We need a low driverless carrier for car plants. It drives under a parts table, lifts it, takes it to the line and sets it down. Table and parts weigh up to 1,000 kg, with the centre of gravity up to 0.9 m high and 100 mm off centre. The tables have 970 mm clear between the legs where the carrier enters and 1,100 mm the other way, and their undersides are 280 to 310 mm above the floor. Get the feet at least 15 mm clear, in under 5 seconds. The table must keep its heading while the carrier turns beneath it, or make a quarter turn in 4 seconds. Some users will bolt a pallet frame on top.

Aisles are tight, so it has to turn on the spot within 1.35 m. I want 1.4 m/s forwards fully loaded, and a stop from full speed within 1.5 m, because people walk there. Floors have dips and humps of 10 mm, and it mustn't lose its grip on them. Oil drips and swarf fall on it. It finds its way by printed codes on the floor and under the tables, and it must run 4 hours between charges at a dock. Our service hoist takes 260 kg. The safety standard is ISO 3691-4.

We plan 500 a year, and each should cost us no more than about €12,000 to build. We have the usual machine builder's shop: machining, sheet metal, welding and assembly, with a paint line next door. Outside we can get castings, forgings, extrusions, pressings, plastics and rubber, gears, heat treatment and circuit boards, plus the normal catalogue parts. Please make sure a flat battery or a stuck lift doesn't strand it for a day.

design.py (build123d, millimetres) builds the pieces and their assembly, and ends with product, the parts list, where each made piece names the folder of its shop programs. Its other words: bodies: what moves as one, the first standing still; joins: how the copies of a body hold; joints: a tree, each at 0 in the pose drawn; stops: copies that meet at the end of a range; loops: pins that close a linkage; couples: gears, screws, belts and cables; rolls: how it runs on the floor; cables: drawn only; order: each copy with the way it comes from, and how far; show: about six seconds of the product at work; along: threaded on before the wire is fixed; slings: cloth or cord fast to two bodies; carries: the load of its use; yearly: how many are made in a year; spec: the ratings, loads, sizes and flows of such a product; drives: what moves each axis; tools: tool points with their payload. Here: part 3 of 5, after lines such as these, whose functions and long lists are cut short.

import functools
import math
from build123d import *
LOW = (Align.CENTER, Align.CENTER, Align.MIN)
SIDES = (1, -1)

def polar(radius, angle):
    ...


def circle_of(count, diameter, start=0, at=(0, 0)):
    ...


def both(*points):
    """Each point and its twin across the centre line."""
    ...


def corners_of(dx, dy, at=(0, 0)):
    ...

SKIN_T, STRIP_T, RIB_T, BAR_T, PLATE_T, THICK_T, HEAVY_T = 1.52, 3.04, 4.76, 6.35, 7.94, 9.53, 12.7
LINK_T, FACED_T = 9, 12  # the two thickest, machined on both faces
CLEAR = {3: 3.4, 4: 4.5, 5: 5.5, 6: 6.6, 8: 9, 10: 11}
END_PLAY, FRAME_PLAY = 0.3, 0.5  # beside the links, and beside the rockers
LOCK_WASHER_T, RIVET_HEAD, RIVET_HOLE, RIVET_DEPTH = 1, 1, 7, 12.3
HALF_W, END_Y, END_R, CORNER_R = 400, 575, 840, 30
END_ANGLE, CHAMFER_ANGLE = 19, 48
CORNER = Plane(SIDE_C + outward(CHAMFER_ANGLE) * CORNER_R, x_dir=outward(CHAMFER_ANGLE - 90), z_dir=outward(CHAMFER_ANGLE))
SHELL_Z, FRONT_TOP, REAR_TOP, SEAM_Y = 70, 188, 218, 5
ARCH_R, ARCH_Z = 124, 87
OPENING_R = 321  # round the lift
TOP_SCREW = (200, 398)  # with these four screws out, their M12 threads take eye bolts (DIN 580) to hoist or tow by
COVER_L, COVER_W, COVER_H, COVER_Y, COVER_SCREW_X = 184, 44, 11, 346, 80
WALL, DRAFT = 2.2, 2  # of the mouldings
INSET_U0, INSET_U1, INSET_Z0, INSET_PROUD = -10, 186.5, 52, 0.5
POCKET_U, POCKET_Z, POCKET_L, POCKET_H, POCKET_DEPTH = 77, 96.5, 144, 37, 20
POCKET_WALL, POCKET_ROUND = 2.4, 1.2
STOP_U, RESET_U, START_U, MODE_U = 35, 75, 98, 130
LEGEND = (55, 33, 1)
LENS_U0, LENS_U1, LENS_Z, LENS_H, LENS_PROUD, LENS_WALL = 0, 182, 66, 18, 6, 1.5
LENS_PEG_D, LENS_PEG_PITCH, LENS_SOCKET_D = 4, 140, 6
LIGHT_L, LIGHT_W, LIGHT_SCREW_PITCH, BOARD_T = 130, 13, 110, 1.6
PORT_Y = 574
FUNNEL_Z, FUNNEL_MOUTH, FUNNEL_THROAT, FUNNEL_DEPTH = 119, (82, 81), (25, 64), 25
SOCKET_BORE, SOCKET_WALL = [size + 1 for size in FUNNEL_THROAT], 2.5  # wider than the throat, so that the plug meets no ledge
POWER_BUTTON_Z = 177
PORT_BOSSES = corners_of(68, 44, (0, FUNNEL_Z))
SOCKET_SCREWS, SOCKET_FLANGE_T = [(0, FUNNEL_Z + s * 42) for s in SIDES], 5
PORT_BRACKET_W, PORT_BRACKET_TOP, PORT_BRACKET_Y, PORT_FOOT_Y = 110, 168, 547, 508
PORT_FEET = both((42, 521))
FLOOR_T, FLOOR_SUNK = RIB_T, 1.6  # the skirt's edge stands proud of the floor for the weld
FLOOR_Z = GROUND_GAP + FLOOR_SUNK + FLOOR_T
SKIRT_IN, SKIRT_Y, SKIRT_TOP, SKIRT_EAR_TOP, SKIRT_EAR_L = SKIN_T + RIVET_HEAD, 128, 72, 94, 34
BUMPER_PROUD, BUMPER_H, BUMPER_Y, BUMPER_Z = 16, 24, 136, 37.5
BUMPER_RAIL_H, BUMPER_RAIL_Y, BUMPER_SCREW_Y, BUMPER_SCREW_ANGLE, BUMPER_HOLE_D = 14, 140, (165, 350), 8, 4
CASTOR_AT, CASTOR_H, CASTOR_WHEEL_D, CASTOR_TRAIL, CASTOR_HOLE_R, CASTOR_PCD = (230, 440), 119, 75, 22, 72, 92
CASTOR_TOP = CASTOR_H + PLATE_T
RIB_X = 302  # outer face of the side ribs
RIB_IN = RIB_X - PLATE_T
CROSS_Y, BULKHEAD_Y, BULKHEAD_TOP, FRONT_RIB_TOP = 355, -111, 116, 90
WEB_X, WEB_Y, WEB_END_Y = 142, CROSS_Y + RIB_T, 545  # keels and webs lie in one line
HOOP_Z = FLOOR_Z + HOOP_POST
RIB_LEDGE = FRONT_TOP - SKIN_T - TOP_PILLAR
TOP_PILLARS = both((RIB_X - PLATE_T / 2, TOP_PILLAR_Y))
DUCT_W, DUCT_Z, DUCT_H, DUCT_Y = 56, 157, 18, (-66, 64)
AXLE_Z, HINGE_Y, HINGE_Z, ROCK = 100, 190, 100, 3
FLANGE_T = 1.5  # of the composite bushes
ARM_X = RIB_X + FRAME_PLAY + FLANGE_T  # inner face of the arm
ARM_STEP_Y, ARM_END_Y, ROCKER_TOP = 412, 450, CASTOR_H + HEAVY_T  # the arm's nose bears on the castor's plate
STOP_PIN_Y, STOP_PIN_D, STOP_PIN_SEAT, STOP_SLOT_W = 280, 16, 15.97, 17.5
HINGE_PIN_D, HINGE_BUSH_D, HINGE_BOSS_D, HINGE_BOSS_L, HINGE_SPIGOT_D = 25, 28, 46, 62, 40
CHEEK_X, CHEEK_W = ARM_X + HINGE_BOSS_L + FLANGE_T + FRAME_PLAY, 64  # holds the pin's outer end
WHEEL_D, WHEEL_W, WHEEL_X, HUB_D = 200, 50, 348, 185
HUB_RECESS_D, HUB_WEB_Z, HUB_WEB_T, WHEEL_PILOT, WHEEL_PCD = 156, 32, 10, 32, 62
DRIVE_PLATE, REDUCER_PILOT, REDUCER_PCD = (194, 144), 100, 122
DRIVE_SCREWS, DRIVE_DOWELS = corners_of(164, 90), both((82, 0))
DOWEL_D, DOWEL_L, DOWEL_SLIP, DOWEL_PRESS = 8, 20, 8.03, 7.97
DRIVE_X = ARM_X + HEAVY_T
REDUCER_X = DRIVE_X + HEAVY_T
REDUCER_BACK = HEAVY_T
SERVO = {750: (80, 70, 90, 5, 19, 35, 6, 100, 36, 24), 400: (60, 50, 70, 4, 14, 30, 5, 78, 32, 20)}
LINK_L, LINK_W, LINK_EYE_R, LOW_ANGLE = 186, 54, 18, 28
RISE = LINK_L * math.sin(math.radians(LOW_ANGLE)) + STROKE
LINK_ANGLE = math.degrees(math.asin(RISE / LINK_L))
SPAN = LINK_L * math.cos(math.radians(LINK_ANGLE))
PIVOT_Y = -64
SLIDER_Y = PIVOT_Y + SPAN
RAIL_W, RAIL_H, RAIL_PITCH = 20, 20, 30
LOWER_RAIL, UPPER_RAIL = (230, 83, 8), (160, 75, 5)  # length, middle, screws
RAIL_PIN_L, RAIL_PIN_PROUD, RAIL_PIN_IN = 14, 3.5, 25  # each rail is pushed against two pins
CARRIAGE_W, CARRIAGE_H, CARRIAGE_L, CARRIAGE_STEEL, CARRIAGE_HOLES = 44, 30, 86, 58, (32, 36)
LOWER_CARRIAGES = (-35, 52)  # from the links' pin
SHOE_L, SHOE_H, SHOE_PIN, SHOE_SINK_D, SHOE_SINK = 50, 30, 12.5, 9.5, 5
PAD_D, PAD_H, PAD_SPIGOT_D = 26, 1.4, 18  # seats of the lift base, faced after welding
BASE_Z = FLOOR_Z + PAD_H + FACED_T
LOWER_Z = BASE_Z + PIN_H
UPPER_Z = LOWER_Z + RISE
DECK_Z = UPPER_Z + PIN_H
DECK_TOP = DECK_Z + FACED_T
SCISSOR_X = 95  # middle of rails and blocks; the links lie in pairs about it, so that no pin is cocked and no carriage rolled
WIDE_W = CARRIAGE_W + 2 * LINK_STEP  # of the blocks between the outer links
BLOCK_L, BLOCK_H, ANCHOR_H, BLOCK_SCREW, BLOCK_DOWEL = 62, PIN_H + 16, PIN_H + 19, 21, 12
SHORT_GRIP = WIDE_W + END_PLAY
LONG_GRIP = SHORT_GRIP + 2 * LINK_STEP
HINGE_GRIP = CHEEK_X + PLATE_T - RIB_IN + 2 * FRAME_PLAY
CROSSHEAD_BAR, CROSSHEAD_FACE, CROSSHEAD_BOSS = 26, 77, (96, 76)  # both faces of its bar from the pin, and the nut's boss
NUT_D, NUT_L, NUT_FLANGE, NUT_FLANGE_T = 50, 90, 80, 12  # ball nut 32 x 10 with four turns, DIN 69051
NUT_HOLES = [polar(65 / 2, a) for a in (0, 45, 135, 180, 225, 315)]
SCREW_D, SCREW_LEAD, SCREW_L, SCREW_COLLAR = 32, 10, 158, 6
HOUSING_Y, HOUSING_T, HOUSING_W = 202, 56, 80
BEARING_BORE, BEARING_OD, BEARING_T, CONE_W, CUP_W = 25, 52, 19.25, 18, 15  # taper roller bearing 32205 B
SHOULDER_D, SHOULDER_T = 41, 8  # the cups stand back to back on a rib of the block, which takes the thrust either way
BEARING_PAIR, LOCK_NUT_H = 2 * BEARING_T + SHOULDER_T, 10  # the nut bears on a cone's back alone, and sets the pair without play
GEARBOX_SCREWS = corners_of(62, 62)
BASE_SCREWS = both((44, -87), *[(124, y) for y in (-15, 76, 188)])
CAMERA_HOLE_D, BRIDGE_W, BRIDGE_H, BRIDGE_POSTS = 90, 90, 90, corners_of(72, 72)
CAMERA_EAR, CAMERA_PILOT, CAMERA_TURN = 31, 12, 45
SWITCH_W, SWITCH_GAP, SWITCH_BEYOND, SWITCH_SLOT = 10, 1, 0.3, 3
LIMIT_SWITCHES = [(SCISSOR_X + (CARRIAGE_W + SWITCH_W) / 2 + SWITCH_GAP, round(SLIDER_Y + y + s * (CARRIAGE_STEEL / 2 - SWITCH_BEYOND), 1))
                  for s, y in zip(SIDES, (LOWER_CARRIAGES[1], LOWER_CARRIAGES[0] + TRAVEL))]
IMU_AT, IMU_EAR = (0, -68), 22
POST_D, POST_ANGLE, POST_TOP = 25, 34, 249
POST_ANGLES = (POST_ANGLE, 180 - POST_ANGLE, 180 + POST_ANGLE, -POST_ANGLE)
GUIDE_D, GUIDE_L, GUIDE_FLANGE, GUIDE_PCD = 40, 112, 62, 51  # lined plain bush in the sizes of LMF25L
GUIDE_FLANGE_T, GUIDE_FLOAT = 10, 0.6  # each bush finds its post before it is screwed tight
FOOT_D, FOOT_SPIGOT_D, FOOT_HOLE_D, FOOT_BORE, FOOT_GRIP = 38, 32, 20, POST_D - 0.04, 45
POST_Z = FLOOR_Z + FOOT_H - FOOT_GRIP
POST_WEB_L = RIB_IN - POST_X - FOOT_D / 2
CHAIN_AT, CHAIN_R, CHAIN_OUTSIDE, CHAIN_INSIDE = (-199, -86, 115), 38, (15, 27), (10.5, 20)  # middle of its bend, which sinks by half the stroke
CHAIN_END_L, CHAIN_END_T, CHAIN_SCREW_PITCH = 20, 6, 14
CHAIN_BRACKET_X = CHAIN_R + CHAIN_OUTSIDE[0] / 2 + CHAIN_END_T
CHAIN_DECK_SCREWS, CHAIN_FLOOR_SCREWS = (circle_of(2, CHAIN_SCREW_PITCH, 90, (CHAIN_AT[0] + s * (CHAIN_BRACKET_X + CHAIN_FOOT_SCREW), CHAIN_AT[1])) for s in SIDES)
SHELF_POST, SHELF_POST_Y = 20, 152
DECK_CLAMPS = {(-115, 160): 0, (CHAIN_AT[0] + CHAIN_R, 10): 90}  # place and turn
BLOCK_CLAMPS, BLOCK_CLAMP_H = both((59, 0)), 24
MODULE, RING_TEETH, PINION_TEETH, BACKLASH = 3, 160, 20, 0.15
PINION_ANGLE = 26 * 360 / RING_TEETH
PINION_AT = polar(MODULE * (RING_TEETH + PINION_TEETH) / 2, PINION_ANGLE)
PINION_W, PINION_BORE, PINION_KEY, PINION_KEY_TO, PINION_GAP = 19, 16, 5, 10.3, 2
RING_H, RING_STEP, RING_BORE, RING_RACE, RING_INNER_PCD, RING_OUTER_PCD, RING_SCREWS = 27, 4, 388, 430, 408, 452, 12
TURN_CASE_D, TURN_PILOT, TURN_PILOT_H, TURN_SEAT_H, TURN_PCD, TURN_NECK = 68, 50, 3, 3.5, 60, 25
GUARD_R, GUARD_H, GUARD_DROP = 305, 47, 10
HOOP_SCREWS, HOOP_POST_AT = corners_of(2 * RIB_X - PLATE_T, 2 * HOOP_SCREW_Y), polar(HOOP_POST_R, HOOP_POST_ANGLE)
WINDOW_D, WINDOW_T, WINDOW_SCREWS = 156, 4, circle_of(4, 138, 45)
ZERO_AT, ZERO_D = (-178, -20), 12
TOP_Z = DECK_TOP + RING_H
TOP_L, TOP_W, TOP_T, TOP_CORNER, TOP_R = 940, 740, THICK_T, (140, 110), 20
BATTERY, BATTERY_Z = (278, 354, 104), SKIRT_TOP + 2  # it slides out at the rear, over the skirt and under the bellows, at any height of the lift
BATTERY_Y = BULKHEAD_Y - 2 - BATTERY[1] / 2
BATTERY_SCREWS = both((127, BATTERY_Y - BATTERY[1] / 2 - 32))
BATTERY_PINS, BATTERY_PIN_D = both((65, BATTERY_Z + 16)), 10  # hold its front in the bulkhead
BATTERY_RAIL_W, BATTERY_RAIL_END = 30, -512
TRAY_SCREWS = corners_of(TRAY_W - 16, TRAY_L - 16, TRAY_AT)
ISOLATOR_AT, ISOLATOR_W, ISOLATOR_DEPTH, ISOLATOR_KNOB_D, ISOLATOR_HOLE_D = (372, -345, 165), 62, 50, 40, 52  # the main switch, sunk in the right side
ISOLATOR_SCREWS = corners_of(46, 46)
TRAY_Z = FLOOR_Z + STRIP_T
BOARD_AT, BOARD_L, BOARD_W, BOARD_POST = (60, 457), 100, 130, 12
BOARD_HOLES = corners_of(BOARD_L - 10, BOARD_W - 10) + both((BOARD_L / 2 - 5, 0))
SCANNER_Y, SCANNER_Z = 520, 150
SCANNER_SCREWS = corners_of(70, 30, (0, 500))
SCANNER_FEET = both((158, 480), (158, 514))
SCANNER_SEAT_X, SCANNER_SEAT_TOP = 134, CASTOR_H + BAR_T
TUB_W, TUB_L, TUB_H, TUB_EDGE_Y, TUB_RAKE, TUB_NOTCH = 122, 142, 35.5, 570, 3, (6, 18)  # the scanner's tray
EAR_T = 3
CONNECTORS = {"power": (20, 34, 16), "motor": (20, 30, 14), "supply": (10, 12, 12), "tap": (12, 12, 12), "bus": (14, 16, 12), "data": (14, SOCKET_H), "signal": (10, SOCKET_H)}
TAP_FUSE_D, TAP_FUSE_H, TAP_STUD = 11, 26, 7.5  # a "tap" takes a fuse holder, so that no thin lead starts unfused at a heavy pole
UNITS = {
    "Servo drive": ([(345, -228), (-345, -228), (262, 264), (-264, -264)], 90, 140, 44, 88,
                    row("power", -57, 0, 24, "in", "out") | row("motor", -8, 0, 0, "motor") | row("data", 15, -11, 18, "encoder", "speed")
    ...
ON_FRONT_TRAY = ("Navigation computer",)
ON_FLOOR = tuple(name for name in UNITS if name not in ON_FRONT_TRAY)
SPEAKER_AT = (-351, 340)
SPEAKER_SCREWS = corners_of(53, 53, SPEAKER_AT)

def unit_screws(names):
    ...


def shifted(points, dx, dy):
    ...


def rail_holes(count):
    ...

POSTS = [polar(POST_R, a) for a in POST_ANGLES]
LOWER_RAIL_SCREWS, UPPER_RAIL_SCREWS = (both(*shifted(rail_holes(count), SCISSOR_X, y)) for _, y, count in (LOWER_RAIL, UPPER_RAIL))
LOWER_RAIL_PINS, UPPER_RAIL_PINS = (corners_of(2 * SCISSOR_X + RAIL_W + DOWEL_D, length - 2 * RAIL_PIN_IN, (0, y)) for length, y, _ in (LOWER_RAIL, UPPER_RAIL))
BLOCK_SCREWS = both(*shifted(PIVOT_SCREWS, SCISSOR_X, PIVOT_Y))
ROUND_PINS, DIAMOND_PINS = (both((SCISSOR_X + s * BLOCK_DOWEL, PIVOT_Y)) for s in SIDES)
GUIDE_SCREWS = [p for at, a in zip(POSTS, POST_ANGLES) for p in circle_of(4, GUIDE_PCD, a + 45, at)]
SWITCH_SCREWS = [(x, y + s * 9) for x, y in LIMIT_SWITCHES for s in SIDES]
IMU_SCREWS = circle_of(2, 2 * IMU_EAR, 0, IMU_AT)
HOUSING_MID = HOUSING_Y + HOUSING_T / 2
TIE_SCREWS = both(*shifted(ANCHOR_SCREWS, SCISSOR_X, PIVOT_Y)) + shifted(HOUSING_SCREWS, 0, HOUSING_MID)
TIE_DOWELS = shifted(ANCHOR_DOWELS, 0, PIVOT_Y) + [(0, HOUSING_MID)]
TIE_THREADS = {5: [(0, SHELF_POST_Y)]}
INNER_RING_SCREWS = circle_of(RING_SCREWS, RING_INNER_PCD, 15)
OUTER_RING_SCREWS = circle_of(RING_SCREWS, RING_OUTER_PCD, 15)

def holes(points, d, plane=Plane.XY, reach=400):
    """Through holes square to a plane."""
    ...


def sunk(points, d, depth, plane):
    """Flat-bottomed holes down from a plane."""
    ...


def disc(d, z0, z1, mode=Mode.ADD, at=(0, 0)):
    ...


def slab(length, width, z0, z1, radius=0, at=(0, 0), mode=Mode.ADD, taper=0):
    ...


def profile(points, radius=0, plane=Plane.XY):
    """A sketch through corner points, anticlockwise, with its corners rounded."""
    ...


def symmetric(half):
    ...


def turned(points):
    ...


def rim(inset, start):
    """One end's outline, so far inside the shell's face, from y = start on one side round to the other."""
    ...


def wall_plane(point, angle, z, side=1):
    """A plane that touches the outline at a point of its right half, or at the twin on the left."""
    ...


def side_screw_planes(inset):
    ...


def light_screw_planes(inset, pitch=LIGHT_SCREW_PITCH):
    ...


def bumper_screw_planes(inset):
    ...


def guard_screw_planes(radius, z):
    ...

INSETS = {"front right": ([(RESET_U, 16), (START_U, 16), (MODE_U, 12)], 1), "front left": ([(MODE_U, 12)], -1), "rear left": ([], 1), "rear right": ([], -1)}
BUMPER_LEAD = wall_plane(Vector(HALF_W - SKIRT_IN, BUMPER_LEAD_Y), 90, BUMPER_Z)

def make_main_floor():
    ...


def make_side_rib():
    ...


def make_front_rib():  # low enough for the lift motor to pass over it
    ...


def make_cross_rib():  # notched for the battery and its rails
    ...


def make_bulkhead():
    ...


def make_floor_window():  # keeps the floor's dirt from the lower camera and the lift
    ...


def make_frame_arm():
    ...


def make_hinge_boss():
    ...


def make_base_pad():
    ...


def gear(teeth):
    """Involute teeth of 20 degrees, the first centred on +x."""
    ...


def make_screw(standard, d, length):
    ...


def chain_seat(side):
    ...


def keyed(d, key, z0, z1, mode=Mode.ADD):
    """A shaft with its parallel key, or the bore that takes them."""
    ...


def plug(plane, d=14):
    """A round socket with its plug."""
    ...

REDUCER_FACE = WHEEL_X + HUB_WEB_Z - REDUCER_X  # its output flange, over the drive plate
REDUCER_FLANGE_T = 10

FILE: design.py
def make_reducer_case():
    with BuildPart() as case:
        disc(REDUCER_PILOT - 0.04, -REDUCER_BACK, 0)
        disc(140, 0, REDUCER_FLANGE_T)
        disc(104, REDUCER_FLANGE_T, REDUCER_FACE - 4)
        holes(circle_of(6, REDUCER_PCD), CLEAR[8])
        holes([(0, 0)], 34.1)
        disc(SERVO[750][1], -REDUCER_BACK, 3.5 - REDUCER_BACK, Mode.SUBTRACT)
        disc(40.2, 3.9, 10.1, Mode.SUBTRACT)  # input bearing
        disc(84.1, 26, REDUCER_FACE, Mode.SUBTRACT)
        disc(92.2, 33.9, 42.1, Mode.SUBTRACT)  # output bearing
        sunk(circle_of(4, SERVO[750][2], 45), 5, 12, Plane.XY.offset(12 - REDUCER_BACK))
    return case.part


def make_reducer_sun():
    *_, shaft, shaft_l, key = SERVO[750][:7]
    with BuildPart() as sun:
        disc(34, 5 - REDUCER_BACK, 25.5)
        disc(40, 4, 10)
        disc(14, 25.5, 36)
        keyed(shaft, key, -REDUCER_BACK, shaft_l + 1 - REDUCER_BACK, Mode.SUBTRACT)
    return sun.part


def make_reducer_output():
    with BuildPart() as carrier:
        disc(84, 26.5, REDUCER_FACE)
        disc(92, 34, 42)
        disc(WHEEL_PILOT - 0.04, REDUCER_FACE, REDUCER_FACE + 16)
        chamfer(carrier.edges().group_by(Axis.Z)[-1], 2)
        disc(14.4, 26, 36.5, Mode.SUBTRACT)
        sunk(circle_of(6, WHEEL_PCD), 8, 14, Plane.XY.offset(REDUCER_FACE))
    return carrier.part


# Right-angle gearboxes: the output stands on z = 0, the motor's flange faces it from -x
LIFT_INPUT = Plane((-86, 0, -42), x_dir=(0, 1, 0), z_dir=(1, 0, 0))
TURN_INPUT = Plane((-106, 0, -37), x_dir=(0, -1, 0), z_dir=(1, 0, 0))
DRIVE_END_D, DRIVE_END_L, JOURNAL_L, SCREW_KEY = 20, 41, 57, (6, 6, 28)


def gearbox_input_side(plane, watts):
    frame, spigot, pcd, screw = SERVO[watts][:4]
    with Locations(plane):
        Cylinder(frame / 2 - 2, -plane.origin.X - frame / 6, align=LOW)
        Box(frame, frame, 16, align=LOW)
        Cylinder(spigot / 2, 3.5, align=LOW, mode=Mode.SUBTRACT)
        Cylinder(0.2 * frame + 0.05, -plane.origin.X, align=LOW, mode=Mode.SUBTRACT)
        with Locations((0, 0, 44.9)):
            Cylinder(0.25 * frame + 0.1, 8.2, align=LOW, mode=Mode.SUBTRACT)
        with Locations(*circle_of(4, pcd, 45)):
            Cylinder(screw / 2, 12, align=LOW, mode=Mode.SUBTRACT)


def make_gearbox_input(plane, watts):
    frame, *_, shaft, shaft_l, key = SERVO[watts][:7]
    with BuildPart() as pinion:
        disc(0.4 * frame, 5, -plane.origin.X - 0.35 * frame - 0.5)
        disc(0.5 * frame, 45, 53)
        keyed(shaft, key, 0, shaft_l + 1, Mode.SUBTRACT)
    return pinion.part


def make_lift_gearbox_case():
    with BuildPart() as case:
        slab(80, 80, -84, 0, 4)
        gearbox_input_side(LIFT_INPUT, 750)
        disc(BEARING_OD - 0.04, 0, 3)
        disc(34.1, -70.1, 3, Mode.SUBTRACT)
        disc(56.2, -58.1, -25.9, Mode.SUBTRACT)
        holes(GEARBOX_SCREWS, CLEAR[6])
        sunk(GEARBOX_SCREWS, 11, 15, Plane.XY.offset(-70))
    return case.part


def make_lift_gearbox_output():
    with BuildPart() as hollow:
        disc(34, -70, 0)
        disc(56, -58, -26)
        keyed(DRIVE_END_D, SCREW_KEY[0], -40, 0, Mode.SUBTRACT)
    return hollow.part


def make_turn_gearbox_case():
    with BuildPart() as case:
        disc(TURN_CASE_D, -70, 0)
        gearbox_input_side(TURN_INPUT, 400)
        disc(TURN_PILOT - 0.04, 0, TURN_PILOT_H)
        disc(TURN_NECK + 0.1, -62.1, TURN_PILOT_H, Mode.SUBTRACT)
        disc(42.2, -49.1, -24.9, Mode.SUBTRACT)
        sunk(circle_of(4, TURN_PCD, PINION_ANGLE + 45), 5, 10, Plane.XY)
    return case.part


TURN_SHAFT_END = FACED_T + PINION_GAP + PINION_W - 0.5


def make_turn_gearbox_output():
    with BuildPart() as shaft:
        disc(TURN_NECK, -62, FACED_T + PINION_GAP)
        disc(42, -49, -25)
        keyed(PINION_BORE, PINION_KEY, FACED_T + PINION_GAP, TURN_SHAFT_END)
        sunk([(0, 0)], 6, 14, Plane.XY.offset(TURN_SHAFT_END))
    return shaft.part

KEY_SEAT = Plane((DRIVE_END_D / 2 - 0.6 * SCREW_KEY[1], 0, 18 - JOURNAL_L - DRIVE_END_L), x_dir=(0, 0, 1), z_dir=(1, 0, 0))


def make_screw_key():
    with BuildPart() as key:
        with BuildSketch():
            SlotOverall(SCREW_KEY[2], SCREW_KEY[0])
        extrude(amount=SCREW_KEY[1])
    return key.part


def make_ball_screw():
    with BuildPart() as screw:
        disc(SCREW_D, 0, SCREW_L)
        disc(BEARING_BORE, -JOURNAL_L, 0)
        disc(DRIVE_END_D, -JOURNAL_L - DRIVE_END_L, -JOURNAL_L)
        chamfer(screw.edges().group_by(Axis.Z)[0] + screw.edges().group_by(Axis.Z)[-1], 1)
        with BuildSketch(KEY_SEAT):
            SlotOverall(SCREW_KEY[2], SCREW_KEY[0])
        extrude(amount=SCREW_KEY[1], mode=Mode.SUBTRACT)
    return screw.part


def make_ball_nut():
    with BuildPart() as nut:
        disc(NUT_FLANGE, -NUT_FLANGE_T, 0)
        slab(NUT_FLANGE + 1, 62, -NUT_FLANGE_T, 0, mode=Mode.INTERSECT)
        disc(NUT_D - 0.04, 0, NUT_L - NUT_FLANGE_T)
        chamfer(nut.edges().group_by(Axis.Z)[-1], 0.8)
        holes(NUT_HOLES, CLEAR[8])
        holes([(0, 0)], SCREW_D + 0.2)
    return nut.part


def make_taper_cup():
    with BuildPart() as cup:
        turned([(18.6, 0), (BEARING_OD / 2 - 1, 0), (BEARING_OD / 2, 1), (BEARING_OD / 2, CUP_W), (24.4, CUP_W)])
    return cup.part


def make_taper_cone():
    bore, front = BEARING_BORE / 2, BEARING_T - CONE_W
    with BuildPart() as cone:  # the rollers are drawn as one ring
        turned([(bore, front), (15.5, front), (15.5, 3), (19.7, 3), (24.35, CUP_W), (20, 16.7), (20, BEARING_T), (bore, BEARING_T)])
    return cone.part


def rail_bar(length, play, mode):
    w, waist, h = RAIL_W / 2 + play, 7.3 + play, RAIL_H
    section = profile(symmetric([(w, -play), (w, h * 0.45), (waist, h * 0.58), (waist, h * 0.68), (w, h * 0.8), (w, h + play)]), plane=Plane.XZ)
    extrude(section, amount=length / 2, both=True, mode=mode)


RAIL_SINK = 8.5


def make_rail(size):
    length, _, count = size
    with BuildPart() as rail:
        rail_bar(length, 0, Mode.ADD)
        holes(rail_holes(count), 6)
        sunk(rail_holes(count), 9.5, RAIL_SINK, Plane.XY.offset(RAIL_H))
    return rail.part


def make_carriage():
    with BuildPart() as carriage:
        slab(CARRIAGE_W, CARRIAGE_STEEL, 4.6, CARRIAGE_H)
        slab(CARRIAGE_W - 1, CARRIAGE_L, 4.6, CARRIAGE_H - 1)
        rail_bar(2 * CARRIAGE_L, 0.05, Mode.SUBTRACT)
        sunk(corners_of(*CARRIAGE_HOLES), 5, 6, Plane.XY.offset(CARRIAGE_H))
    return carriage.part


def make_guide_bush():
    with BuildPart() as bush:
        disc(GUIDE_FLANGE, -GUIDE_FLANGE_T, 0)
        disc(GUIDE_D, -GUIDE_L, -GUIDE_FLANGE_T)
        holes([(0, 0)], POST_D + 0.1)
        holes(circle_of(4, GUIDE_PCD, 45), 5)
    return bush.part


def ball_track(play, mode):
    with Locations((0, 0, RING_H / 2)):
        Torus(RING_RACE / 2, 4 + play, mode=mode)


def make_ring_inner():
    with BuildPart() as ring:
        disc(RING_RACE - 1, 0, RING_H - RING_STEP)
        holes([(0, 0)], RING_BORE)
        ball_track(0, Mode.ADD)
        holes(INNER_RING_SCREWS, CLEAR[8])
        sunk(INNER_RING_SCREWS, 14, 9, Plane.XY.offset(RING_H - RING_STEP))
    return ring.part


def make_ring_gear():
    with BuildPart() as ring:
        extrude(Pos(0, 0, RING_STEP) * gear(RING_TEETH), amount=RING_H - RING_STEP, dir=(0, 0, 1))
        holes([(0, 0)], RING_RACE + 1)
        ball_track(0.15, Mode.SUBTRACT)
        sunk(OUTER_RING_SCREWS, 8, 16, Plane.XY.offset(RING_H))
    return ring.part


def make_castor_top():
    with BuildPart() as top:
        with BuildSketch(Plane.XY.offset(CASTOR_H)):
            RectangleRounded(88, 88, 10, rotation=45)
        extrude(amount=-10)
        disc(68, CASTOR_H - 26, CASTOR_H - 10)
        disc(48.2, CASTOR_H - 26, CASTOR_H - 11, Mode.SUBTRACT)
        disc(58.2, CASTOR_H - 21.05, CASTOR_H - 13.95, Mode.SUBTRACT)  # swivel race
        holes(circle_of(4, CASTOR_PCD), CLEAR[10])
    return top.part


def make_castor_fork():
    axle = (-CASTOR_TRAIL, CASTOR_WHEEL_D / 2)
    with BuildPart() as fork:
        disc(58, CASTOR_H - 21, CASTOR_H - 14)
        disc(48, CASTOR_H - 28, CASTOR_H - 21)
        disc(66, CASTOR_H - 38, CASTOR_H - 28)
        leg = [(axle[0] - 16, axle[1] - 16), (axle[0] + 16, axle[1] - 16), (28, CASTOR_H - 32), (-28, CASTOR_H - 32)]
        extrude(profile(leg, 3, Plane.YZ), amount=8, both=True)
        holes([axle], 15.1, Plane.YZ)
    return fork.part


def make_castor_wheels():
    with BuildPart() as wheels:
        disc(CASTOR_WHEEL_D, 8.2, 32)
        disc(CASTOR_WHEEL_D, -32, -8.2)
        fillet(wheels.edges().filter_by(GeomType.CIRCLE), 3)
        disc(15, -34, 34)
    return wheels.part


# ---------------------------------------------------------------- bought: electrics

def make_bumper_edge():
    path = rim(SKIRT_IN, BUMPER_Y)
    depth = BUMPER_PROUD + SKIRT_IN
    with BuildPart() as edge:
        with BuildSketch(Plane((HALF_W - SKIRT_IN, BUMPER_Y, 0), x_dir=(1, 0, 0), z_dir=(0, -1, 0))) as section:
            Rectangle(depth, BUMPER_H, align=(Align.MIN, Align.CENTER))
            fillet(section.vertices().group_by(Axis.X)[-1], 6)
            Rectangle(2 * STRIP_T, BUMPER_RAIL_H, mode=Mode.SUBTRACT)  # seat on the rail
            Rectangle(2 * STRIP_T + 6, 9, mode=Mode.SUBTRACT)
            with Locations((depth - 6, 0)):
                RectangleRounded(5, 14, 2, mode=Mode.SUBTRACT)  # switching chamber
        sweep(path=path)
    return edge.part


def connector(kind, plane):
    """A socket with its plug, or a terminal with its cover."""
    size = CONNECTORS[kind]
    if len(size) == 2:
        plug(plane, size[0])
    else:
        with Locations(plane):
            Box(*size, align=LOW)
    if kind == "tap":
        sunk(CENTRE, 5, TAP_STUD + 1, plane.offset(size[-1]))


def socket_face(name, where):
    """The top of a housed unit's connector."""
    *_, height, sockets = UNITS[name]
    kind, x, y = sockets[where]
    return Plane((x, y, height + CONNECTORS[kind][-1]))


def make_tap_fuse():
    with BuildPart() as holder:
        disc(5, -TAP_STUD, 0)
        disc(TAP_FUSE_D, 0, TAP_FUSE_H)
        chamfer(holder.edges().group_by(Axis.Z)[-1], 1.5)
    return holder.part


def make_unit(name, fins=False):
    _, _, length, width, height, sockets = UNITS[name]
    with BuildPart() as unit:
        slab(length, width, 0, height, 3)
        chamfer(unit.edges().group_by(Axis.Z)[-1], 1.5)
        slab(length + 28, 24, 0, EAR_T, 4)
        holes(circle_of(2, length + 14), CLEAR[4])
        if fins:
            with Locations((0, width / 2, height / 2 + 5)), GridLocations(10, 0, length // 10 - 1, 1):
                Box(6, 18, height, mode=Mode.SUBTRACT)
        for kind, x, y in sockets.values():
            connector(kind, Plane((x, y, height)))
    return unit.part


BATTERY_PLUG = (104, 21, 47)  # a mated pair of two-pole 120 A plugs, size SB120
BATTERY_POWER = Plane((110, -(BATTERY[1] + BATTERY_PLUG[1]) / 2 + 2, 72), z_dir=(1, 0, 0))
BATTERY_SIGNAL = Plane((-105, 2 - BATTERY[1] / 2, 36), z_dir=(0, -1, 0))


def make_battery():
    width, length, height = BATTERY
    with BuildPart() as battery:
        slab(width - 3, length - 3, 0, height - 8, 4)
        slab(width, length, height - 8, height, 5)  # lid
        for x, y in shifted(BATTERY_SCREWS, 0, -BATTERY_Y):
            slab(20, 52, 0, EAR_T, 4, at=(x, y + 16))
            holes([(x, y)], CLEAR[6])
        slab(116, 72, 76, 88, 12, at=(-58, -length / 2))  # handle
        slab(96, 27.5, 76, 88, 4, at=(-58, -length / 2 - 12.25), mode=Mode.SUBTRACT)
        with Locations(*[Plane((x, length / 2 - 2, z - BATTERY_Z), z_dir=(0, 1, 0)) for x, z in BATTERY_PINS]):
            Cylinder(BATTERY_PIN_D / 2, 13, align=LOW)
        chamfer(battery.edges().group_by(Axis.Y)[-1], 2.5)
        with Locations(BATTERY_POWER.origin):
            Box(*BATTERY_PLUG, align=(Align.MAX, Align.CENTER, Align.CENTER))
        plug(BATTERY_SIGNAL)
    return battery.part


ISOLATOR_HALF = ISOLATOR_W / 2 - 2
# The battery's two poles go in and out at its back, the charger's at its side and its bottom
ISOLATOR_TERMINALS = [*[Plane((x, 0, -ISOLATOR_DEPTH), x_dir=(1, 0, 0), z_dir=(0, 0, -1)) for x in (-14, 14)],
                      *[Plane((x * ISOLATOR_HALF, y * ISOLATOR_HALF, -ISOLATOR_DEPTH / 2), x_dir=(0, 0, 1), z_dir=(x, y, 0)) for x, y in ((-1, 0), (0, -1))]]
ISOLATOR_SIGNAL = Plane((ISOLATOR_HALF, 20, 10 - ISOLATOR_DEPTH), z_dir=(1, 0, 0))  # its auxiliary contact


def isolator_spindle(mode):
    """The knob's spindle, which its collar holds in the switch."""
    disc(8, -8, 0, mode)
    disc(12, -12, -8, mode)


def make_isolator_body():
    with BuildPart() as body:
        slab(2 * ISOLATOR_HALF, 2 * ISOLATOR_HALF, -ISOLATOR_DEPTH, 0, 4)
        sunk(ISOLATOR_SCREWS, 4, 10, Plane.XY)
        isolator_spindle(Mode.SUBTRACT)
        for plane in ISOLATOR_TERMINALS:
            connector("power", plane)
        connector("signal", ISOLATOR_SIGNAL)
    return body.part


def make_isolator_knob():
    with BuildPart() as knob:
        disc(ISOLATOR_KNOB_D, 0, 9)
        isolator_spindle(Mode.ADD)
        slab(10, ISOLATOR_KNOB_D - 4, 9, 25, 4)
        holes([(8, 17)], 7, Plane.YZ)  # for a padlock
    return knob.part


SCANNER_W, SCANNER_L, SCANNER_BASE_H = 102, 100, 11
SCANNER_SOCKET = Plane((0, -SCANNER_L / 2, 21), z_dir=(0, -1, 0))


def make_scanner_base():
    with BuildPart() as base:
        slab(SCANNER_W, SCANNER_L, 0, SCANNER_BASE_H, 8)
        sunk(shifted(SCANNER_SCREWS, 0, -SCANNER_Y), 5, 9, Plane.XY.offset(9))
    return base.part


def make_scanner_head():
    with BuildPart() as head:
        slab(SCANNER_W, SCANNER_L, SCANNER_BASE_H, 40, 8)
        chamfer(head.edges().group_by(Axis.Z)[-1], 4)
        turned([(0, 40), (35, 40), (43, 72), (43, 78), (41, 80), (0, 80)])  # optics hood
        slab(32, 2, 18, 34, at=(0, SCANNER_L / 2), mode=Mode.SUBTRACT)
        slab(7, 1.6, 22, 34, at=(38, SCANNER_L / 2))  # flap over its service socket
        plug(SCANNER_SOCKET)
    return head.part


def make_scanner_display():
    with BuildPart() as display:
        slab(32, 1, 18, 34, at=(0, SCANNER_L / 2 - 0.5))
    return display.part


BUTTON_DEPTH = 24  # behind the panel's face


def button_barrel(d):
    disc(d, -10, 0)
    disc(d - 2, -BUTTON_DEPTH, -10)


def make_stop_body():
    with BuildPart() as body:
        disc(20, 0, 5)
        fillet(body.edges().group_by(Axis.Z)[-1], 1.2)
        button_barrel(16)
    return body.part


def make_stop_head():
    with BuildPart() as head:
        disc(30, 11, 24)
        fillet(head.edges().group_by(Axis.Z)[-1], 6)
        fillet(head.edges().group_by(Axis.Z)[0], 1.5)
        disc(13, 5, 11)
    return head.part


def make_legend_plate():
    with BuildPart() as plate:
        slab(*LEGEND[:2], 0, LEGEND[2], 2)
        holes([(0, 0)], 16.2)
    return plate.part


def make_push_button(d, rise):
    with BuildPart() as button:
        disc(d + 4, 0, rise)
        chamfer(button.edges().group_by(Axis.Z)[-1], 0.8)
        disc(d - 2, rise - 1, rise, Mode.SUBTRACT)
        disc(d - 6, 0, rise)
        button_barrel(d)
    return button.part


SOCKET_NOSE = PORT_Y - FUNNEL_DEPTH - PORT_BRACKET_Y + STRIP_T - 0.3
CHARGE_TERMINAL = Plane((SOCKET_BORE[0] / 2 + SOCKET_WALL, FUNNEL_Z, -23), x_dir=(0, 0, 1), z_dir=(1, 0, 0))


def make_charge_socket():
    at = (0, FUNNEL_Z)
    with BuildPart() as socket:
        slab(*[size + 2 * SOCKET_WALL for size in SOCKET_BORE], -34, SOCKET_NOSE, 2, at)
        slab(38, 96, -SOCKET_FLANGE_T, 0, 4, at)
        slab(*SOCKET_BORE, -26, SOCKET_NOSE, 1, at, Mode.SUBTRACT)
        holes(SOCKET_SCREWS, CLEAR[3])
        connector("power", CHARGE_TERMINAL)
    return socket.part


def make_charge_contact():
    with BuildPart() as blade:
        slab(3, 16, 0, 16)
        chamfer(blade.edges().group_by(Axis.Z)[-1], 1)
    return blade.part


CAMERA_SOCKET = Plane((0, -20, 17), z_dir=(0, -1, 0))


def make_camera():
    with BuildPart() as camera:
        slab(40, 40, 0, 32, 4)
        slab(2 * CAMERA_EAR + 12, 14, 0, EAR_T, 3)
        disc(CAMERA_PILOT - 0.04, -3, 0)
        disc(50, 32, 42)  # ring light
        disc(30, 36, 42, Mode.SUBTRACT)
        disc(22, 32, 48)  # lens
        disc(16, 46, 48, Mode.SUBTRACT)
        holes(circle_of(2, 2 * CAMERA_EAR), CLEAR[4])
        plug(CAMERA_SOCKET, 12)
    return camera.part


SWITCH_H = IMU_H = 16


def make_limit_switch():
    with BuildPart() as switch:
        slab(SWITCH_W, 28, 0, SWITCH_H, 1)
        with BuildSketch():
            with Locations(*[(0, s * 9) for s in SIDES]):
                SlotCenterToCenter(SWITCH_SLOT, CLEAR[3], rotation=90)
        extrude(amount=SWITCH_H, mode=Mode.SUBTRACT)
    return switch.part


def make_inertial_sensor():
    with BuildPart() as sensor:
        slab(32, 26, 0, IMU_H, 2)
        slab(2 * IMU_EAR + 9, 12, 0, EAR_T, 2)
        holes(circle_of(2, 2 * IMU_EAR), CLEAR[3])
        plug(Plane.XY.offset(IMU_H), 10)
    return sensor.part


def make_zero_switch():
    with BuildPart() as switch:
        disc(ZERO_D, -8, HEAVY_T + RING_H - 2)
        disc(9, -14, -8)
    return switch.part


def make_speaker():
    with BuildPart() as speaker:
        slab(66, 66, 0, 2, 6)
        turned([(0, 2), (30, 2), (16, 16), (22, 16), (22, 28), (0, 28)])
        Cone(28, 10, 14, align=LOW, mode=Mode.SUBTRACT)
        holes(shifted(SPEAKER_SCREWS, -SPEAKER_AT[0], -SPEAKER_AT[1]), CLEAR[4])
    return speaker.part


def make_antenna():
    with BuildPart() as antenna:
        slab(50, 16, -1, 0, 2)
        disc(5, -4, -1)
    return antenna.part


# ---------------------------------------------------------------- where each copy stands

HOME, TURN, FLIP = Location(), Rot(0, 0, 180), Rot(0, 180, 0)
ENDS = (HOME, TURN)


def across(x, y=0, z=0, way=1):
    """A piece's z along the axle, its x along the carrier."""
    return Plane((x, y, z), x_dir=(0, 1, 0), z_dir=(way, 0, 0)).location


def along(y, z=0, way=-1):
    """A piece's z along the carrier, its y upward."""
    return Plane((0, y, z), x_dir=(-way, 0, 0), z_dir=(0, way, 0)).location


def on(frames, points, z=0, turn=HOME):
    return [frame * Pos(x, y, z) * turn for frame in frames for x, y in points]


def at(points, z, turn=HOME):
    return on([HOME], points, z, turn)


def at_corner(k, u, z, w):
    """A place on a corner: front right, front left, rear left, rear right."""
    hand = SIDES[k % 2]
    return ENDS[k // 2] * wall_plane(CORNER.origin, CHAMFER_ANGLE, 0, hand).location * Pos(hand * u, z, w)


def link_place(side, way, width, angle):
    """A link on one side of blocks of that width, with its bushes' flanges toward them."""
    x = side * SCISSOR_X + way * (width / 2 + END_PLAY + FLANGE_T)
    return Plane((x, *CROSSING), x_dir=(0, *polar(1, angle)), z_dir=(way, 0, 0)).location


def pin_places(grip, *spots, head=1):
    """A pin through each scissor, with its head outboard, or at -1 inboard."""
    return [across(s * (SCISSOR_X + head * grip / 2), y, z, s * head) for y, z in spots for s in SIDES]


def flat_pair(z, thickness, end=HOME):
    """A flat plate, and its twin turned over on the other side."""
    return [end * Pos(0, 0, z), end * Pos(0, 0, z + thickness) * FLIP]


CENTRE = [(0, 0)]
CORNERS = range(4)
CROSSING = (PIVOT_Y + SPAN / 2, LOWER_Z + RISE / 2)
LINKS = [link_place(s, s * way, width, angle) for width, angle in ((WIDE_W, LINK_ANGLE), (CARRIAGE_W, 180 - LINK_ANGLE)) for s in SIDES for way in SIDES]
SHORT_PINS = pin_places(SHORT_GRIP, (SLIDER_Y, LOWER_Z)) + pin_places(SHORT_GRIP, (PIVOT_Y, UPPER_Z), head=-1)  # the deck's go in from inside, clear of the chain's bracket
LONG_PINS = pin_places(LONG_GRIP, (PIVOT_Y, LOWER_Z), CROSSING, (SLIDER_Y, UPPER_Z))
TIES = at(both((SCISSOR_X, 0)), BASE_Z + ANCHOR_H)
HINGE_BOSSES = [across(s * ARM_X, HINGE_Y, HINGE_Z, s) for s in SIDES]
HINGE_PINS = [across(s * (CHEEK_X + PLATE_T + FRAME_PLAY), HINGE_Y, HINGE_Z, s) for s in SIDES]
REDUCERS = [across(s * REDUCER_X, 0, AXLE_Z, s) for s in SIDES]
WHEELS = [across(s * WHEEL_X, 0, AXLE_Z, s) for s in SIDES]
SCREW_SEAT, NUT_SEAT = along(HOUSING_Y + CUP_W - BEARING_T, LOWER_Z), along(SLIDER_Y + CROSSHEAD_FACE, LOWER_Z)
LIFT_GEARBOX, TURN_GEARBOX = along(HOUSING_Y + HOUSING_T, LOWER_Z), Pos(*PINION_AT, DECK_Z)
PINION_SHAFT = TURN_GEARBOX * Rot(0, 0, PINION_ANGLE + 180 + 180 / PINION_TEETH)
PINION_TOP = DECK_TOP + PINION_GAP + PINION_W
MOTORS = {"Wheel": (750, on(REDUCERS, CENTRE, -REDUCER_BACK)), "Lift": (750, [LIFT_GEARBOX * LIFT_INPUT.location]), "Turn": (400, [TURN_GEARBOX * TURN_INPUT.location])}
BEARINGS = [SCREW_SEAT * Pos(0, 0, -BEARING_T), SCREW_SEAT * Pos(0, 0, -BEARING_T - SHOULDER_T) * FLIP]
SHELF_Z = BASE_Z + ANCHOR_H + PLATE_T + SHELF_POST
CHAIN = Pos(CHAIN_AT)
CASTORS = [(s * CASTOR_AT[0], t * CASTOR_AT[1]) for t in SIDES for s in SIDES]
PORT, PORT_BACK = along(-PORT_Y), along(STRIP_T - PORT_BRACKET_Y)
ISOLATOR = across(*ISOLATOR_AT)
BRIDGE_Z = BASE_Z + BRIDGE_H
CAMERAS = [Pos(0, 0, BRIDGE_Z + BAR_T) * Rot(0, 0, CAMERA_TURN), Pos(0, 0, BRIDGE_Z) * FLIP]
BOARD = Pos(*BOARD_AT, FLOOR_Z + BOARD_POST)
BEHIND_POCKET = -POCKET_DEPTH - POCKET_WALL
WASHER_T = 1.6

PLACES = {
    "Main floor": at(CENTRE, FLOOR_Z - FLOOR_T),
    "Side rib": [across(RIB_IN), across(-RIB_X)],
    "Hinge cheek": [across(CHEEK_X, HINGE_Y), across(-CHEEK_X - PLATE_T, HINGE_Y)],
    "Front rib": [along(WEB_Y)],
    "Cross rib": [along(-CROSS_Y)],
    "Bulkhead": [along(BULKHEAD_Y + RIB_T)],
    "Keel": [across(WEB_X), across(-WEB_X - PLATE_T)],
    "Nose web": [across(WEB_X), across(-WEB_X - RIB_T)],
    "Castor web": [TURN * across(x) for x in (WEB_X, -WEB_X - RIB_T)],
    "Castor plate": flat_pair(CASTOR_H, PLATE_T, TURN),
    "Scanner seat": flat_pair(CASTOR_H, BAR_T),
    "Roof bar": [Pos(0, s * TOP_SCREW[1], top - SKIN_T - HEAVY_T) for s, top in zip(SIDES, (FRONT_TOP, REAR_TOP))],
    "Battery rail": at(both((WEB_X - BATTERY_RAIL_W / 2, 0)), BATTERY_Z - BAR_T),
    "Isolator panel": [across(*ISOLATOR_AT[:2])],
    "Skirt": ENDS,
    "Front splash wall": [along(SKIRT_Y), along(SKIRT_Y - SKIN_T, 0, 1)],
    "Rear splash wall": [along(SKIN_T - SKIRT_Y), along(-SKIRT_Y, 0, 1)],
    "Base pad": at(BASE_SCREWS, FLOOR_Z),
    "Floor window": at(CENTRE, FLOOR_Z),
    "Frame arm": [across(ARM_X), across(-DRIVE_X)],
    "Hinge boss": HINGE_BOSSES,
    "Rocker plate": flat_pair(CASTOR_H, HEAVY_T),
    "Hinge bush": [boss * end for boss in HINGE_BOSSES for end in (FLIP, Pos(0, 0, HINGE_BOSS_L))],
    "Hinge pin": HINGE_PINS,
    "Hinge circlip": on(HINGE_PINS, CENTRE, -HINGE_GRIP, FLIP),
    "Rocker stop pin": [across(s * DRIVE_X, STOP_PIN_Y, HINGE_Z, -s) for s in SIDES],
    "Cable duct": [Pos(s * (RIB_IN - DUCT_W / 2), 0) * along(0, DUCT_Z, 1) for s in SIDES],
    "Edge guard": at([(0, CROSS_Y + RIB_T / 2)], FRONT_RIB_TOP),
    "Rivet nut": [end * p.location for end in ENDS for p in side_screw_planes(SKIRT_IN)],
    "Castor top": at(CASTORS, 0),
    "Castor nut": on(at(CASTORS, CASTOR_H - 10), circle_of(4, CASTOR_PCD), 0, FLIP),
    "Castor fork": at(CASTORS, 0),
    "Castor wheels": [across(x, y - CASTOR_TRAIL, CASTOR_WHEEL_D / 2) for x, y in CASTORS],
    "Drive plate": on(REDUCERS, CENTRE, -HEAVY_T),
    "Drive dowel": on(REDUCERS, DRIVE_DOWELS, -HEAVY_T - DOWEL_L / 2 - 1),
    "Wheel reducer case": REDUCERS,
    "Wheel reducer sun": REDUCERS,
    "Wheel reducer output": REDUCERS,
    **{f"{axis} motor {part}": places for axis, (_, places) in MOTORS.items() for part in ("stator", "rotor", "brake", "encoder")},
    "Wheel hub": WHEELS,
    "Tyre": WHEELS,
    "Lift base": at(CENTRE, FLOOR_Z + PAD_H),
    "Base washer": at(BASE_SCREWS, BASE_Z),
    "Base dowel": at(ROUND_PINS, BASE_Z - DOWEL_L / 2 - 1),
    "Deck dowel": at(ROUND_PINS, DECK_Z + DOWEL_L / 2 + 1, FLIP),
    "Diamond pin": at(DIAMOND_PINS, BASE_Z - DOWEL_L / 2 - 1) + at(DIAMOND_PINS, DECK_Z + DOWEL_L / 2 + 1, FLIP),
    "Rail pin": at(LOWER_RAIL_PINS, BASE_Z + RAIL_PIN_PROUD - RAIL_PIN_L) + at(UPPER_RAIL_PINS, DECK_Z - RAIL_PIN_PROUD + RAIL_PIN_L, FLIP),
    "Long rail": at(both((SCISSOR_X, LOWER_RAIL[1])), BASE_Z),
    "Rail": at(both((SCISSOR_X, UPPER_RAIL[1])), DECK_Z, FLIP),
    "Carriage": at(both(*[(SCISSOR_X, SLIDER_Y + y) for y in LOWER_CARRIAGES]), BASE_Z) + at(both((SCISSOR_X, SLIDER_Y)), DECK_Z, FLIP),
    "Anchor block": [across(s * SCISSOR_X - WIDE_W / 2, PIVOT_Y, LOWER_Z) for s in SIDES],
    "Pivot block": [across(s * SCISSOR_X + CARRIAGE_W / 2, PIVOT_Y, UPPER_Z, -1) for s in SIDES],
    "Shoe": [across(s * SCISSOR_X + WIDE_W / 2, SLIDER_Y, UPPER_Z, -1) for s in SIDES],
    "Thrust tie": TIES,
    "Tie dowel": on(TIES, TIE_DOWELS, PLATE_T - DOWEL_L),
    "Scissor link": LINKS,
    "Link bush": on(LINKS, [(k * LINK_L / 2, 0) for k in (-1, 0, 1)], 0, FLIP),
    "Short pin": SHORT_PINS,
    "Short pin circlip": on(SHORT_PINS, CENTRE, -SHORT_GRIP, FLIP),
    "Long pin": LONG_PINS,
    "Long pin circlip": on(LONG_PINS, CENTRE, -LONG_GRIP, FLIP),
    "Crosshead": at([(0, SLIDER_Y)], LOWER_Z),
    "Ball screw": [SCREW_SEAT],
    "Ball nut": [NUT_SEAT],
    "Screw key": [SCREW_SEAT * KEY_SEAT.location],
    "Taper bearing outer ring": BEARINGS,
    "Taper bearing inner ring": BEARINGS,
    "Bearing lock nut": on([SCREW_SEAT], CENTRE, -BEARING_PAIR, FLIP),
    "Bearing block": [LIFT_GEARBOX],
    "Lift gearbox case": [LIFT_GEARBOX],
    "Lift gearbox output": [LIFT_GEARBOX],
    "Lift gearbox input": MOTORS["Lift"][1],
    "Limit switch": at(LIMIT_SWITCHES, BASE_Z),
    "Inertial sensor": at([IMU_AT], BASE_Z),
    "Bridge pillar": at(BRIDGE_POSTS, BASE_Z),
    "Camera bridge": at(CENTRE, BRIDGE_Z),
    "Camera": CAMERAS,
    "Post foot": at(POSTS, FLOOR_Z),
    "Post web": [Pos(x + math.copysign(FOOT_D + POST_WEB_L, s * x) / 2, 0) * along(y + RIB_T / 2) for s, posts in zip(SIDES, (POSTS, POSTS[:2])) for x, y in posts],
    "Guide post": at(POSTS, POST_Z),
    "Guide bush": [Pos(*spot, DECK_Z) * Rot(0, 0, angle) for spot, angle in zip(POSTS, POST_ANGLES)],
    "Lift deck": at(CENTRE, DECK_Z),
    "Turn gearbox case": [TURN_GEARBOX],
    "Turn gearbox output": [PINION_SHAFT],
    "Turn gearbox input": MOTORS["Turn"][1],
    "Pinion": on([PINION_SHAFT], CENTRE, FACED_T + PINION_GAP),
    "Pinion washer": at([PINION_AT], PINION_TOP),
    "Zero switch": at([ZERO_AT], DECK_Z),
    "Zero switch nut": at([ZERO_AT], DECK_TOP) + at([ZERO_AT], DECK_Z, FLIP),
    "Slewing ring inner": at(CENTRE, DECK_TOP),
    "Slewing ring gear": at(CENTRE, DECK_TOP),
    "Guard ring": at(CENTRE, DECK_Z - GUARD_DROP),
    "Top plate": at(CENTRE, TOP_Z),
    "Camera window": at(CENTRE, TOP_Z - WINDOW_T),
    "Grip mat": at(CENTRE, TOP_Z + TOP_T),
    "Bellows": [HOME],
    "Bellows hoop": at(CENTRE, HOOP_Z),
    "Hoop pillar": at([HOOP_POST_AT], FLOOR_Z),
    "Gutter seal": on(ENDS, CENTRE, HOOP_Z),
    "Deck cable clamp": [Pos(*spot, DECK_Z) * Rot(0, 0, turn) * FLIP for spot, turn in DECK_CLAMPS.items()],
    "Block cable clamp": at(shifted(BLOCK_CLAMPS, 0, HOUSING_MID), BASE_Z + ANCHOR_H, Rot(0, 0, 90)),
    "Shelf pillar": on(TIES, TIE_THREADS[5], PLATE_T),
    "Cable shelf": at(CENTRE, SHELF_Z),
    "Chain bracket": [Pos(*CHAIN_AT[:2], z) * turn * Pos(-CHAIN_BRACKET_X, 0) * along(0) for z, turn in ((FLOOR_Z, HOME), (DECK_Z, FLIP))],
    "Energy chain fixed run": [CHAIN],
    "Energy chain moving run": [CHAIN],
    "Battery washer": at(BATTERY_SCREWS, BATTERY_Z + EAR_T),
    "Battery": at([(0, BATTERY_Y)], BATTERY_Z),
    "Isolator body": [ISOLATOR],
    "Isolator knob": [ISOLATOR],
    "Front tray": at(CENTRE, FLOOR_Z),
    "Clinch nut": at(unit_screws(ON_FRONT_TRAY), FLOOR_Z, FLIP),
    "Board standoff": on([BOARD], BOARD_HOLES, -BOARD_POST),
    "Control board": [BOARD],

    **{name: at(spots, FLOOR_Z if name in ON_FLOOR else TRAY_Z, Rot(0, 0, turn)) for name, (spots, turn, *_) in UNITS.items()},
    "Speaker": at([SPEAKER_AT], FLOOR_Z),
    "Scanner bracket": [along(0, 0, 1)],
    "Scanner tray": at(CENTRE, SCANNER_Z + TUB_H, FLIP),
    **{f"Scanner {part}": at([(0, SCANNER_Y)], SCANNER_Z) for part in ("base", "head", "display")},
    "Port bracket": [TURN * across(0)],
    "Port bracket washer": on([TURN], PORT_FEET, TRAY_Z),
    "Port bezel": [PORT],
    "Charging socket": [PORT_BACK],
    "Charging contact": on([PORT_BACK], [(0, FUNNEL_Z + s * 16) for s in SIDES], -26),
    "Power button": on([PORT], [(0, POWER_BUTTON_Z)]),
    **{f"{corner.capitalize()} inset": [at_corner(k, 0, 0, 0)] for k, corner in enumerate(INSETS)},
    "Light board": [at_corner(k, POCKET_U, LENS_Z, INSET_PROUD) for k in CORNERS],
    "Light lens": [at_corner(k, 0, LENS_Z, 0) * ENDS[k % 2] * Pos(0, -LENS_Z) for k in CORNERS],
    "Lens grommet": [end * p.location for end in ENDS for p in light_screw_planes(SKIRT_IN + STRIP_T, LENS_PEG_PITCH)],
    "Legend plate": [at_corner(k, STOP_U, POCKET_Z, -POCKET_DEPTH) for k in CORNERS],
    **{f"Stop button {part}": [at_corner(k, STOP_U, POCKET_Z, LEGEND[2] - POCKET_DEPTH) for k in CORNERS] for part in ("body", "head")},
    "Stop button nut": [at_corner(k, STOP_U, POCKET_Z, BEHIND_POCKET) * FLIP for k in CORNERS],
    "Reset button": [at_corner(0, RESET_U, POCKET_Z, -POCKET_DEPTH)],
    "Start button": [at_corner(0, START_U, POCKET_Z, -POCKET_DEPTH)],
    "Button nut": [at_corner(0, u, POCKET_Z, BEHIND_POCKET) * FLIP for u in (RESET_U, START_U)] + on([PORT], [(0, POWER_BUTTON_Z)], -WALL, FLIP),
    "Service button": [at_corner(k, MODE_U, POCKET_Z, -POCKET_DEPTH) for k in (0, 1)],
    "Service button nut": [at_corner(k, MODE_U, POCKET_Z, BEHIND_POCKET) * FLIP for k in (0, 1)],
    "Bumper rail": ENDS,
    "Bumper grommet": [end * BUMPER_LEAD.offset(-STRIP_T).location for end in ENDS],
    "Bumper edge": on(ENDS, CENTRE, BUMPER_Z),
    "Front wall": [HOME],
    "Front top": at(CENTRE, FRONT_TOP - SKIN_T),
    "Front collar": at(CENTRE, FRONT_TOP - SKIN_T),
    "Top pillar": at(TOP_PILLARS, RIB_LEDGE),
    "Mudguard": [across(x, 0, ARCH_Z) for x in (OPENING_R, -HALF_W)],
    "Rear wall": [TURN],
    "Rear top": at(CENTRE, REAR_TOP - SKIN_T, TURN),
    "Rear collar": at(CENTRE, REAR_TOP - SKIN_T, TURN),
    "Antenna cover": at([(0, -COVER_Y)], REAR_TOP),
    "Antenna": at(both((38, -COVER_Y)), REAR_TOP + COVER_H - WALL),
}
PLACES["Tap fuse"] = [PLACES["Contactor"][k] * socket_face("Contactor", tap).location for k, tap in ((0, "in tap"), (1, "in tap"), (1, "out tap"))]

# Machine screws without a locking washer or nut go in with medium thread locker, which is not listed
SCREWS = {
    "Castor screw": ("ISO4762", 10, 30, on(at(CASTORS[2:], CASTOR_TOP), circle_of(4, CASTOR_PCD))),
    "Rocker castor screw": ("ISO4762", 10, 35, on(at(CASTORS[:2], ROCKER_TOP), circle_of(4, CASTOR_PCD))),
    "Drive plate screw": ("ISO4762", 10, 25, on(REDUCERS, DRIVE_SCREWS)),
    "Reducer screw": ("ISO4762", 8, 20, on(REDUCERS, circle_of(6, REDUCER_PCD), REDUCER_FLANGE_T)),
    "Wheel motor screw": ("ISO4762", 5, 16, on(MOTORS["Wheel"][1], circle_of(4, SERVO[750][2], 45), -8, FLIP)),
    "Lift motor screw": ("ISO4762", 5, 16, on(MOTORS["Lift"][1], circle_of(4, SERVO[750][2], 45), -8, FLIP)),
    "Turn motor screw": ("ISO4762", 4, 16, on(MOTORS["Turn"][1], circle_of(4, SERVO[400][2], 45), -8, FLIP)),
    "Wheel screw": ("ISO4762", 8, 20, on(WHEELS, circle_of(6, WHEEL_PCD), HUB_WEB_Z + HUB_WEB_T)),
    "Base screw": ("ISO4762", 6, 20, on(PLACES["Base washer"], CENTRE, LOCK_WASHER_T)),
    "Rail screw": ("ISO4762", 5, 20, at(LOWER_RAIL_SCREWS, BASE_Z + RAIL_H - RAIL_SINK) + at(UPPER_RAIL_SCREWS, DECK_Z - RAIL_H + RAIL_SINK, FLIP)),
    "Carriage screw": ("ISO4762", 5, 30, on(PLACES["Carriage"], corners_of(*CARRIAGE_HOLES), CARRIAGE_H + SHOE_H - SHOE_SINK)),
    "Pivot block screw": ("ISO4762", 10, 70, at(BLOCK_SCREWS, DECK_Z - BLOCK_H, FLIP)),
    "Nut screw": ("ISO4762", 8, 30, on([NUT_SEAT], NUT_HOLES, -NUT_FLANGE_T, FLIP)),
    "Tie screw": ("ISO4762", 10, 80, at(TIE_SCREWS, BASE_Z + ANCHOR_H + PLATE_T)),
    "Shelf screw": ("ISO7380", 5, 12, at(both((SCISSOR_X, SHELF_POST_Y)), SHELF_Z + STRIP_T)),
    "Chain screw": ("ISO4762", 4, 10, on([CHAIN * chain_seat(-s).location for s in SIDES], circle_of(2, CHAIN_SCREW_PITCH), STRIP_T)),
    "Chain bracket screw": ("ISO4762", 4, 8, at(CHAIN_FLOOR_SCREWS, FLOOR_Z + STRIP_T) + at(CHAIN_DECK_SCREWS, DECK_Z - STRIP_T, FLIP)),
    "Lift gearbox screw": ("ISO4762", 6, 80, on([LIFT_GEARBOX], GEARBOX_SCREWS, -70, FLIP)),
    "Switch screw": ("ISO4762", 3, 25, at(SWITCH_SCREWS, BASE_Z + SWITCH_H)),
    "Sensor screw": ("ISO4762", 3, 8, at(IMU_SCREWS, BASE_Z + EAR_T)),
    "Bridge screw": ("ISO4762", 5, 16, at(BRIDGE_POSTS, BRIDGE_Z + BAR_T)),
    "Camera screw": ("ISO4762", 4, 8, on(CAMERAS, circle_of(2, 2 * CAMERA_EAR), EAR_T)),
    "Guide screw": ("ISO4762", 5, 20, at(GUIDE_SCREWS, DECK_TOP)),
    "Turn gearbox screw": ("ISO10642", 5, 20, at(circle_of(4, TURN_PCD, PINION_ANGLE + 45, PINION_AT), DECK_TOP)),
    "Pinion screw": ("ISO7380", 6, 12, at([PINION_AT], PINION_TOP + WASHER_T)),
    "Ring screw": ("ISO4762", 8, 25, at(INNER_RING_SCREWS, DECK_TOP + RING_H - RING_STEP - 9)),
    "Top plate screw": ("ISO10642", 8, 20, at(OUTER_RING_SCREWS, TOP_Z + TOP_T)),
    "Window screw": ("ISO7380", 4, 12, at(WINDOW_SCREWS, TOP_Z - WINDOW_T, FLIP)),
    "Hoop screw": ("ISO4762", 4, 12, at(HOOP_SCREWS, HOOP_Z + BAR_T)),
    "Hoop pillar screw": ("ISO4762", 6, 16, at([HOOP_POST_AT], HOOP_Z + BAR_T)),
    "Guard screw": ("ISO7380", 5, 10, [p.location for p in guard_screw_planes(GUARD_R + SKIN_T, DECK_Z + FACED_T / 2)]),
    "Battery screw": ("ISO4762", 6, 12, on(PLACES["Battery washer"], CENTRE, LOCK_WASHER_T)),
    "Isolator screw": ("ISO7380", 4, 12, on([ISOLATOR], ISOLATOR_SCREWS, RIB_T)),
    "Tray screw": ("ISO4762", 5, 8, at(TRAY_SCREWS, TRAY_Z)),
    "Tray unit screw": ("ISO4762", 4, 8, at(unit_screws(ON_FRONT_TRAY), TRAY_Z + EAR_T)),
    "Floor unit screw": ("ISO4762", 4, 8, at(unit_screws(ON_FLOOR), FLOOR_Z + EAR_T) + at(SPEAKER_SCREWS, FLOOR_Z + 2)),
    "Board screw": ("ISO4762", 3, 8, on([BOARD], BOARD_HOLES, BOARD_T)),
    "Scanner screw": ("ISO4762", 5, 12, at(SCANNER_SCREWS, SCANNER_Z - WALL - STRIP_T, FLIP)),
    "Scanner bracket screw": ("ISO4762", 6, 10, at(SCANNER_FEET, SCANNER_SEAT_TOP + STRIP_T)),
    "Port bracket screw": ("ISO4762", 6, 10, on(PLACES["Port bracket washer"], CENTRE, LOCK_WASHER_T)),
    "Socket screw": ("ISO4762", 3, 8, on([PORT_BACK], SOCKET_SCREWS, -SOCKET_FLANGE_T, FLIP)),
    "Bezel screw": ("TAPPING", 2.9, 13, on([PORT_BACK], PORT_BOSSES, 0, FLIP)),
    "Cover screw": ("TAPPING", 2.9, 9.5, at(both((COVER_SCREW_X, -COVER_Y)), REAR_TOP - SKIN_T, FLIP)),
    "Light screw": ("ISO7380", 3, 8, [end * p.location for end in ENDS for p in light_screw_planes(-INSET_PROUD - BOARD_T)]),
    "Bumper screw": ("ISO7380", 3, 6, [end * p.location for end in ENDS for p in bumper_screw_planes(SKIRT_IN - STRIP_T)]),
    "Side screw": ("ISO7380", 5, 16, [end * p.location for end in ENDS for p in side_screw_planes(0)]),
    "Top screw": ("ISO7380", 12, 16, at(both(TOP_SCREW), FRONT_TOP) + on([TURN], both(TOP_SCREW), REAR_TOP)),
    "Top pillar screw": ("ISO7380", 4, 12, at(TOP_PILLARS, FRONT_TOP)),
}
PLACES.update({name: screw[3] for name, screw in SCREWS.items()})


def placed(name, piece):
    return [place * piece for place in PLACES[name]]


def screws(name):
    return placed(name, make_screw(*SCREWS[name][:3]))


if __name__ == "__main__":
    assembly = Compound(children=[
        *placed("Main floor", make_main_floor()),  # Main floor
        *placed("Floor window", make_floor_window()),  # Floor window
        *placed("Base pad", make_base_pad()),  # Base pad
        *placed("Front rib", make_front_rib()),  # Front rib
        *placed("Frame arm", make_frame_arm()),  # Frame arm
        *placed("Side rib", make_side_rib()),  # Side rib
        *placed("Hinge boss", make_hinge_boss()),  # Hinge boss
        *placed("Cross rib", make_cross_rib()),  # Cross rib
        *placed("Bulkhead", make_bulkhead()),  # Bulkhead
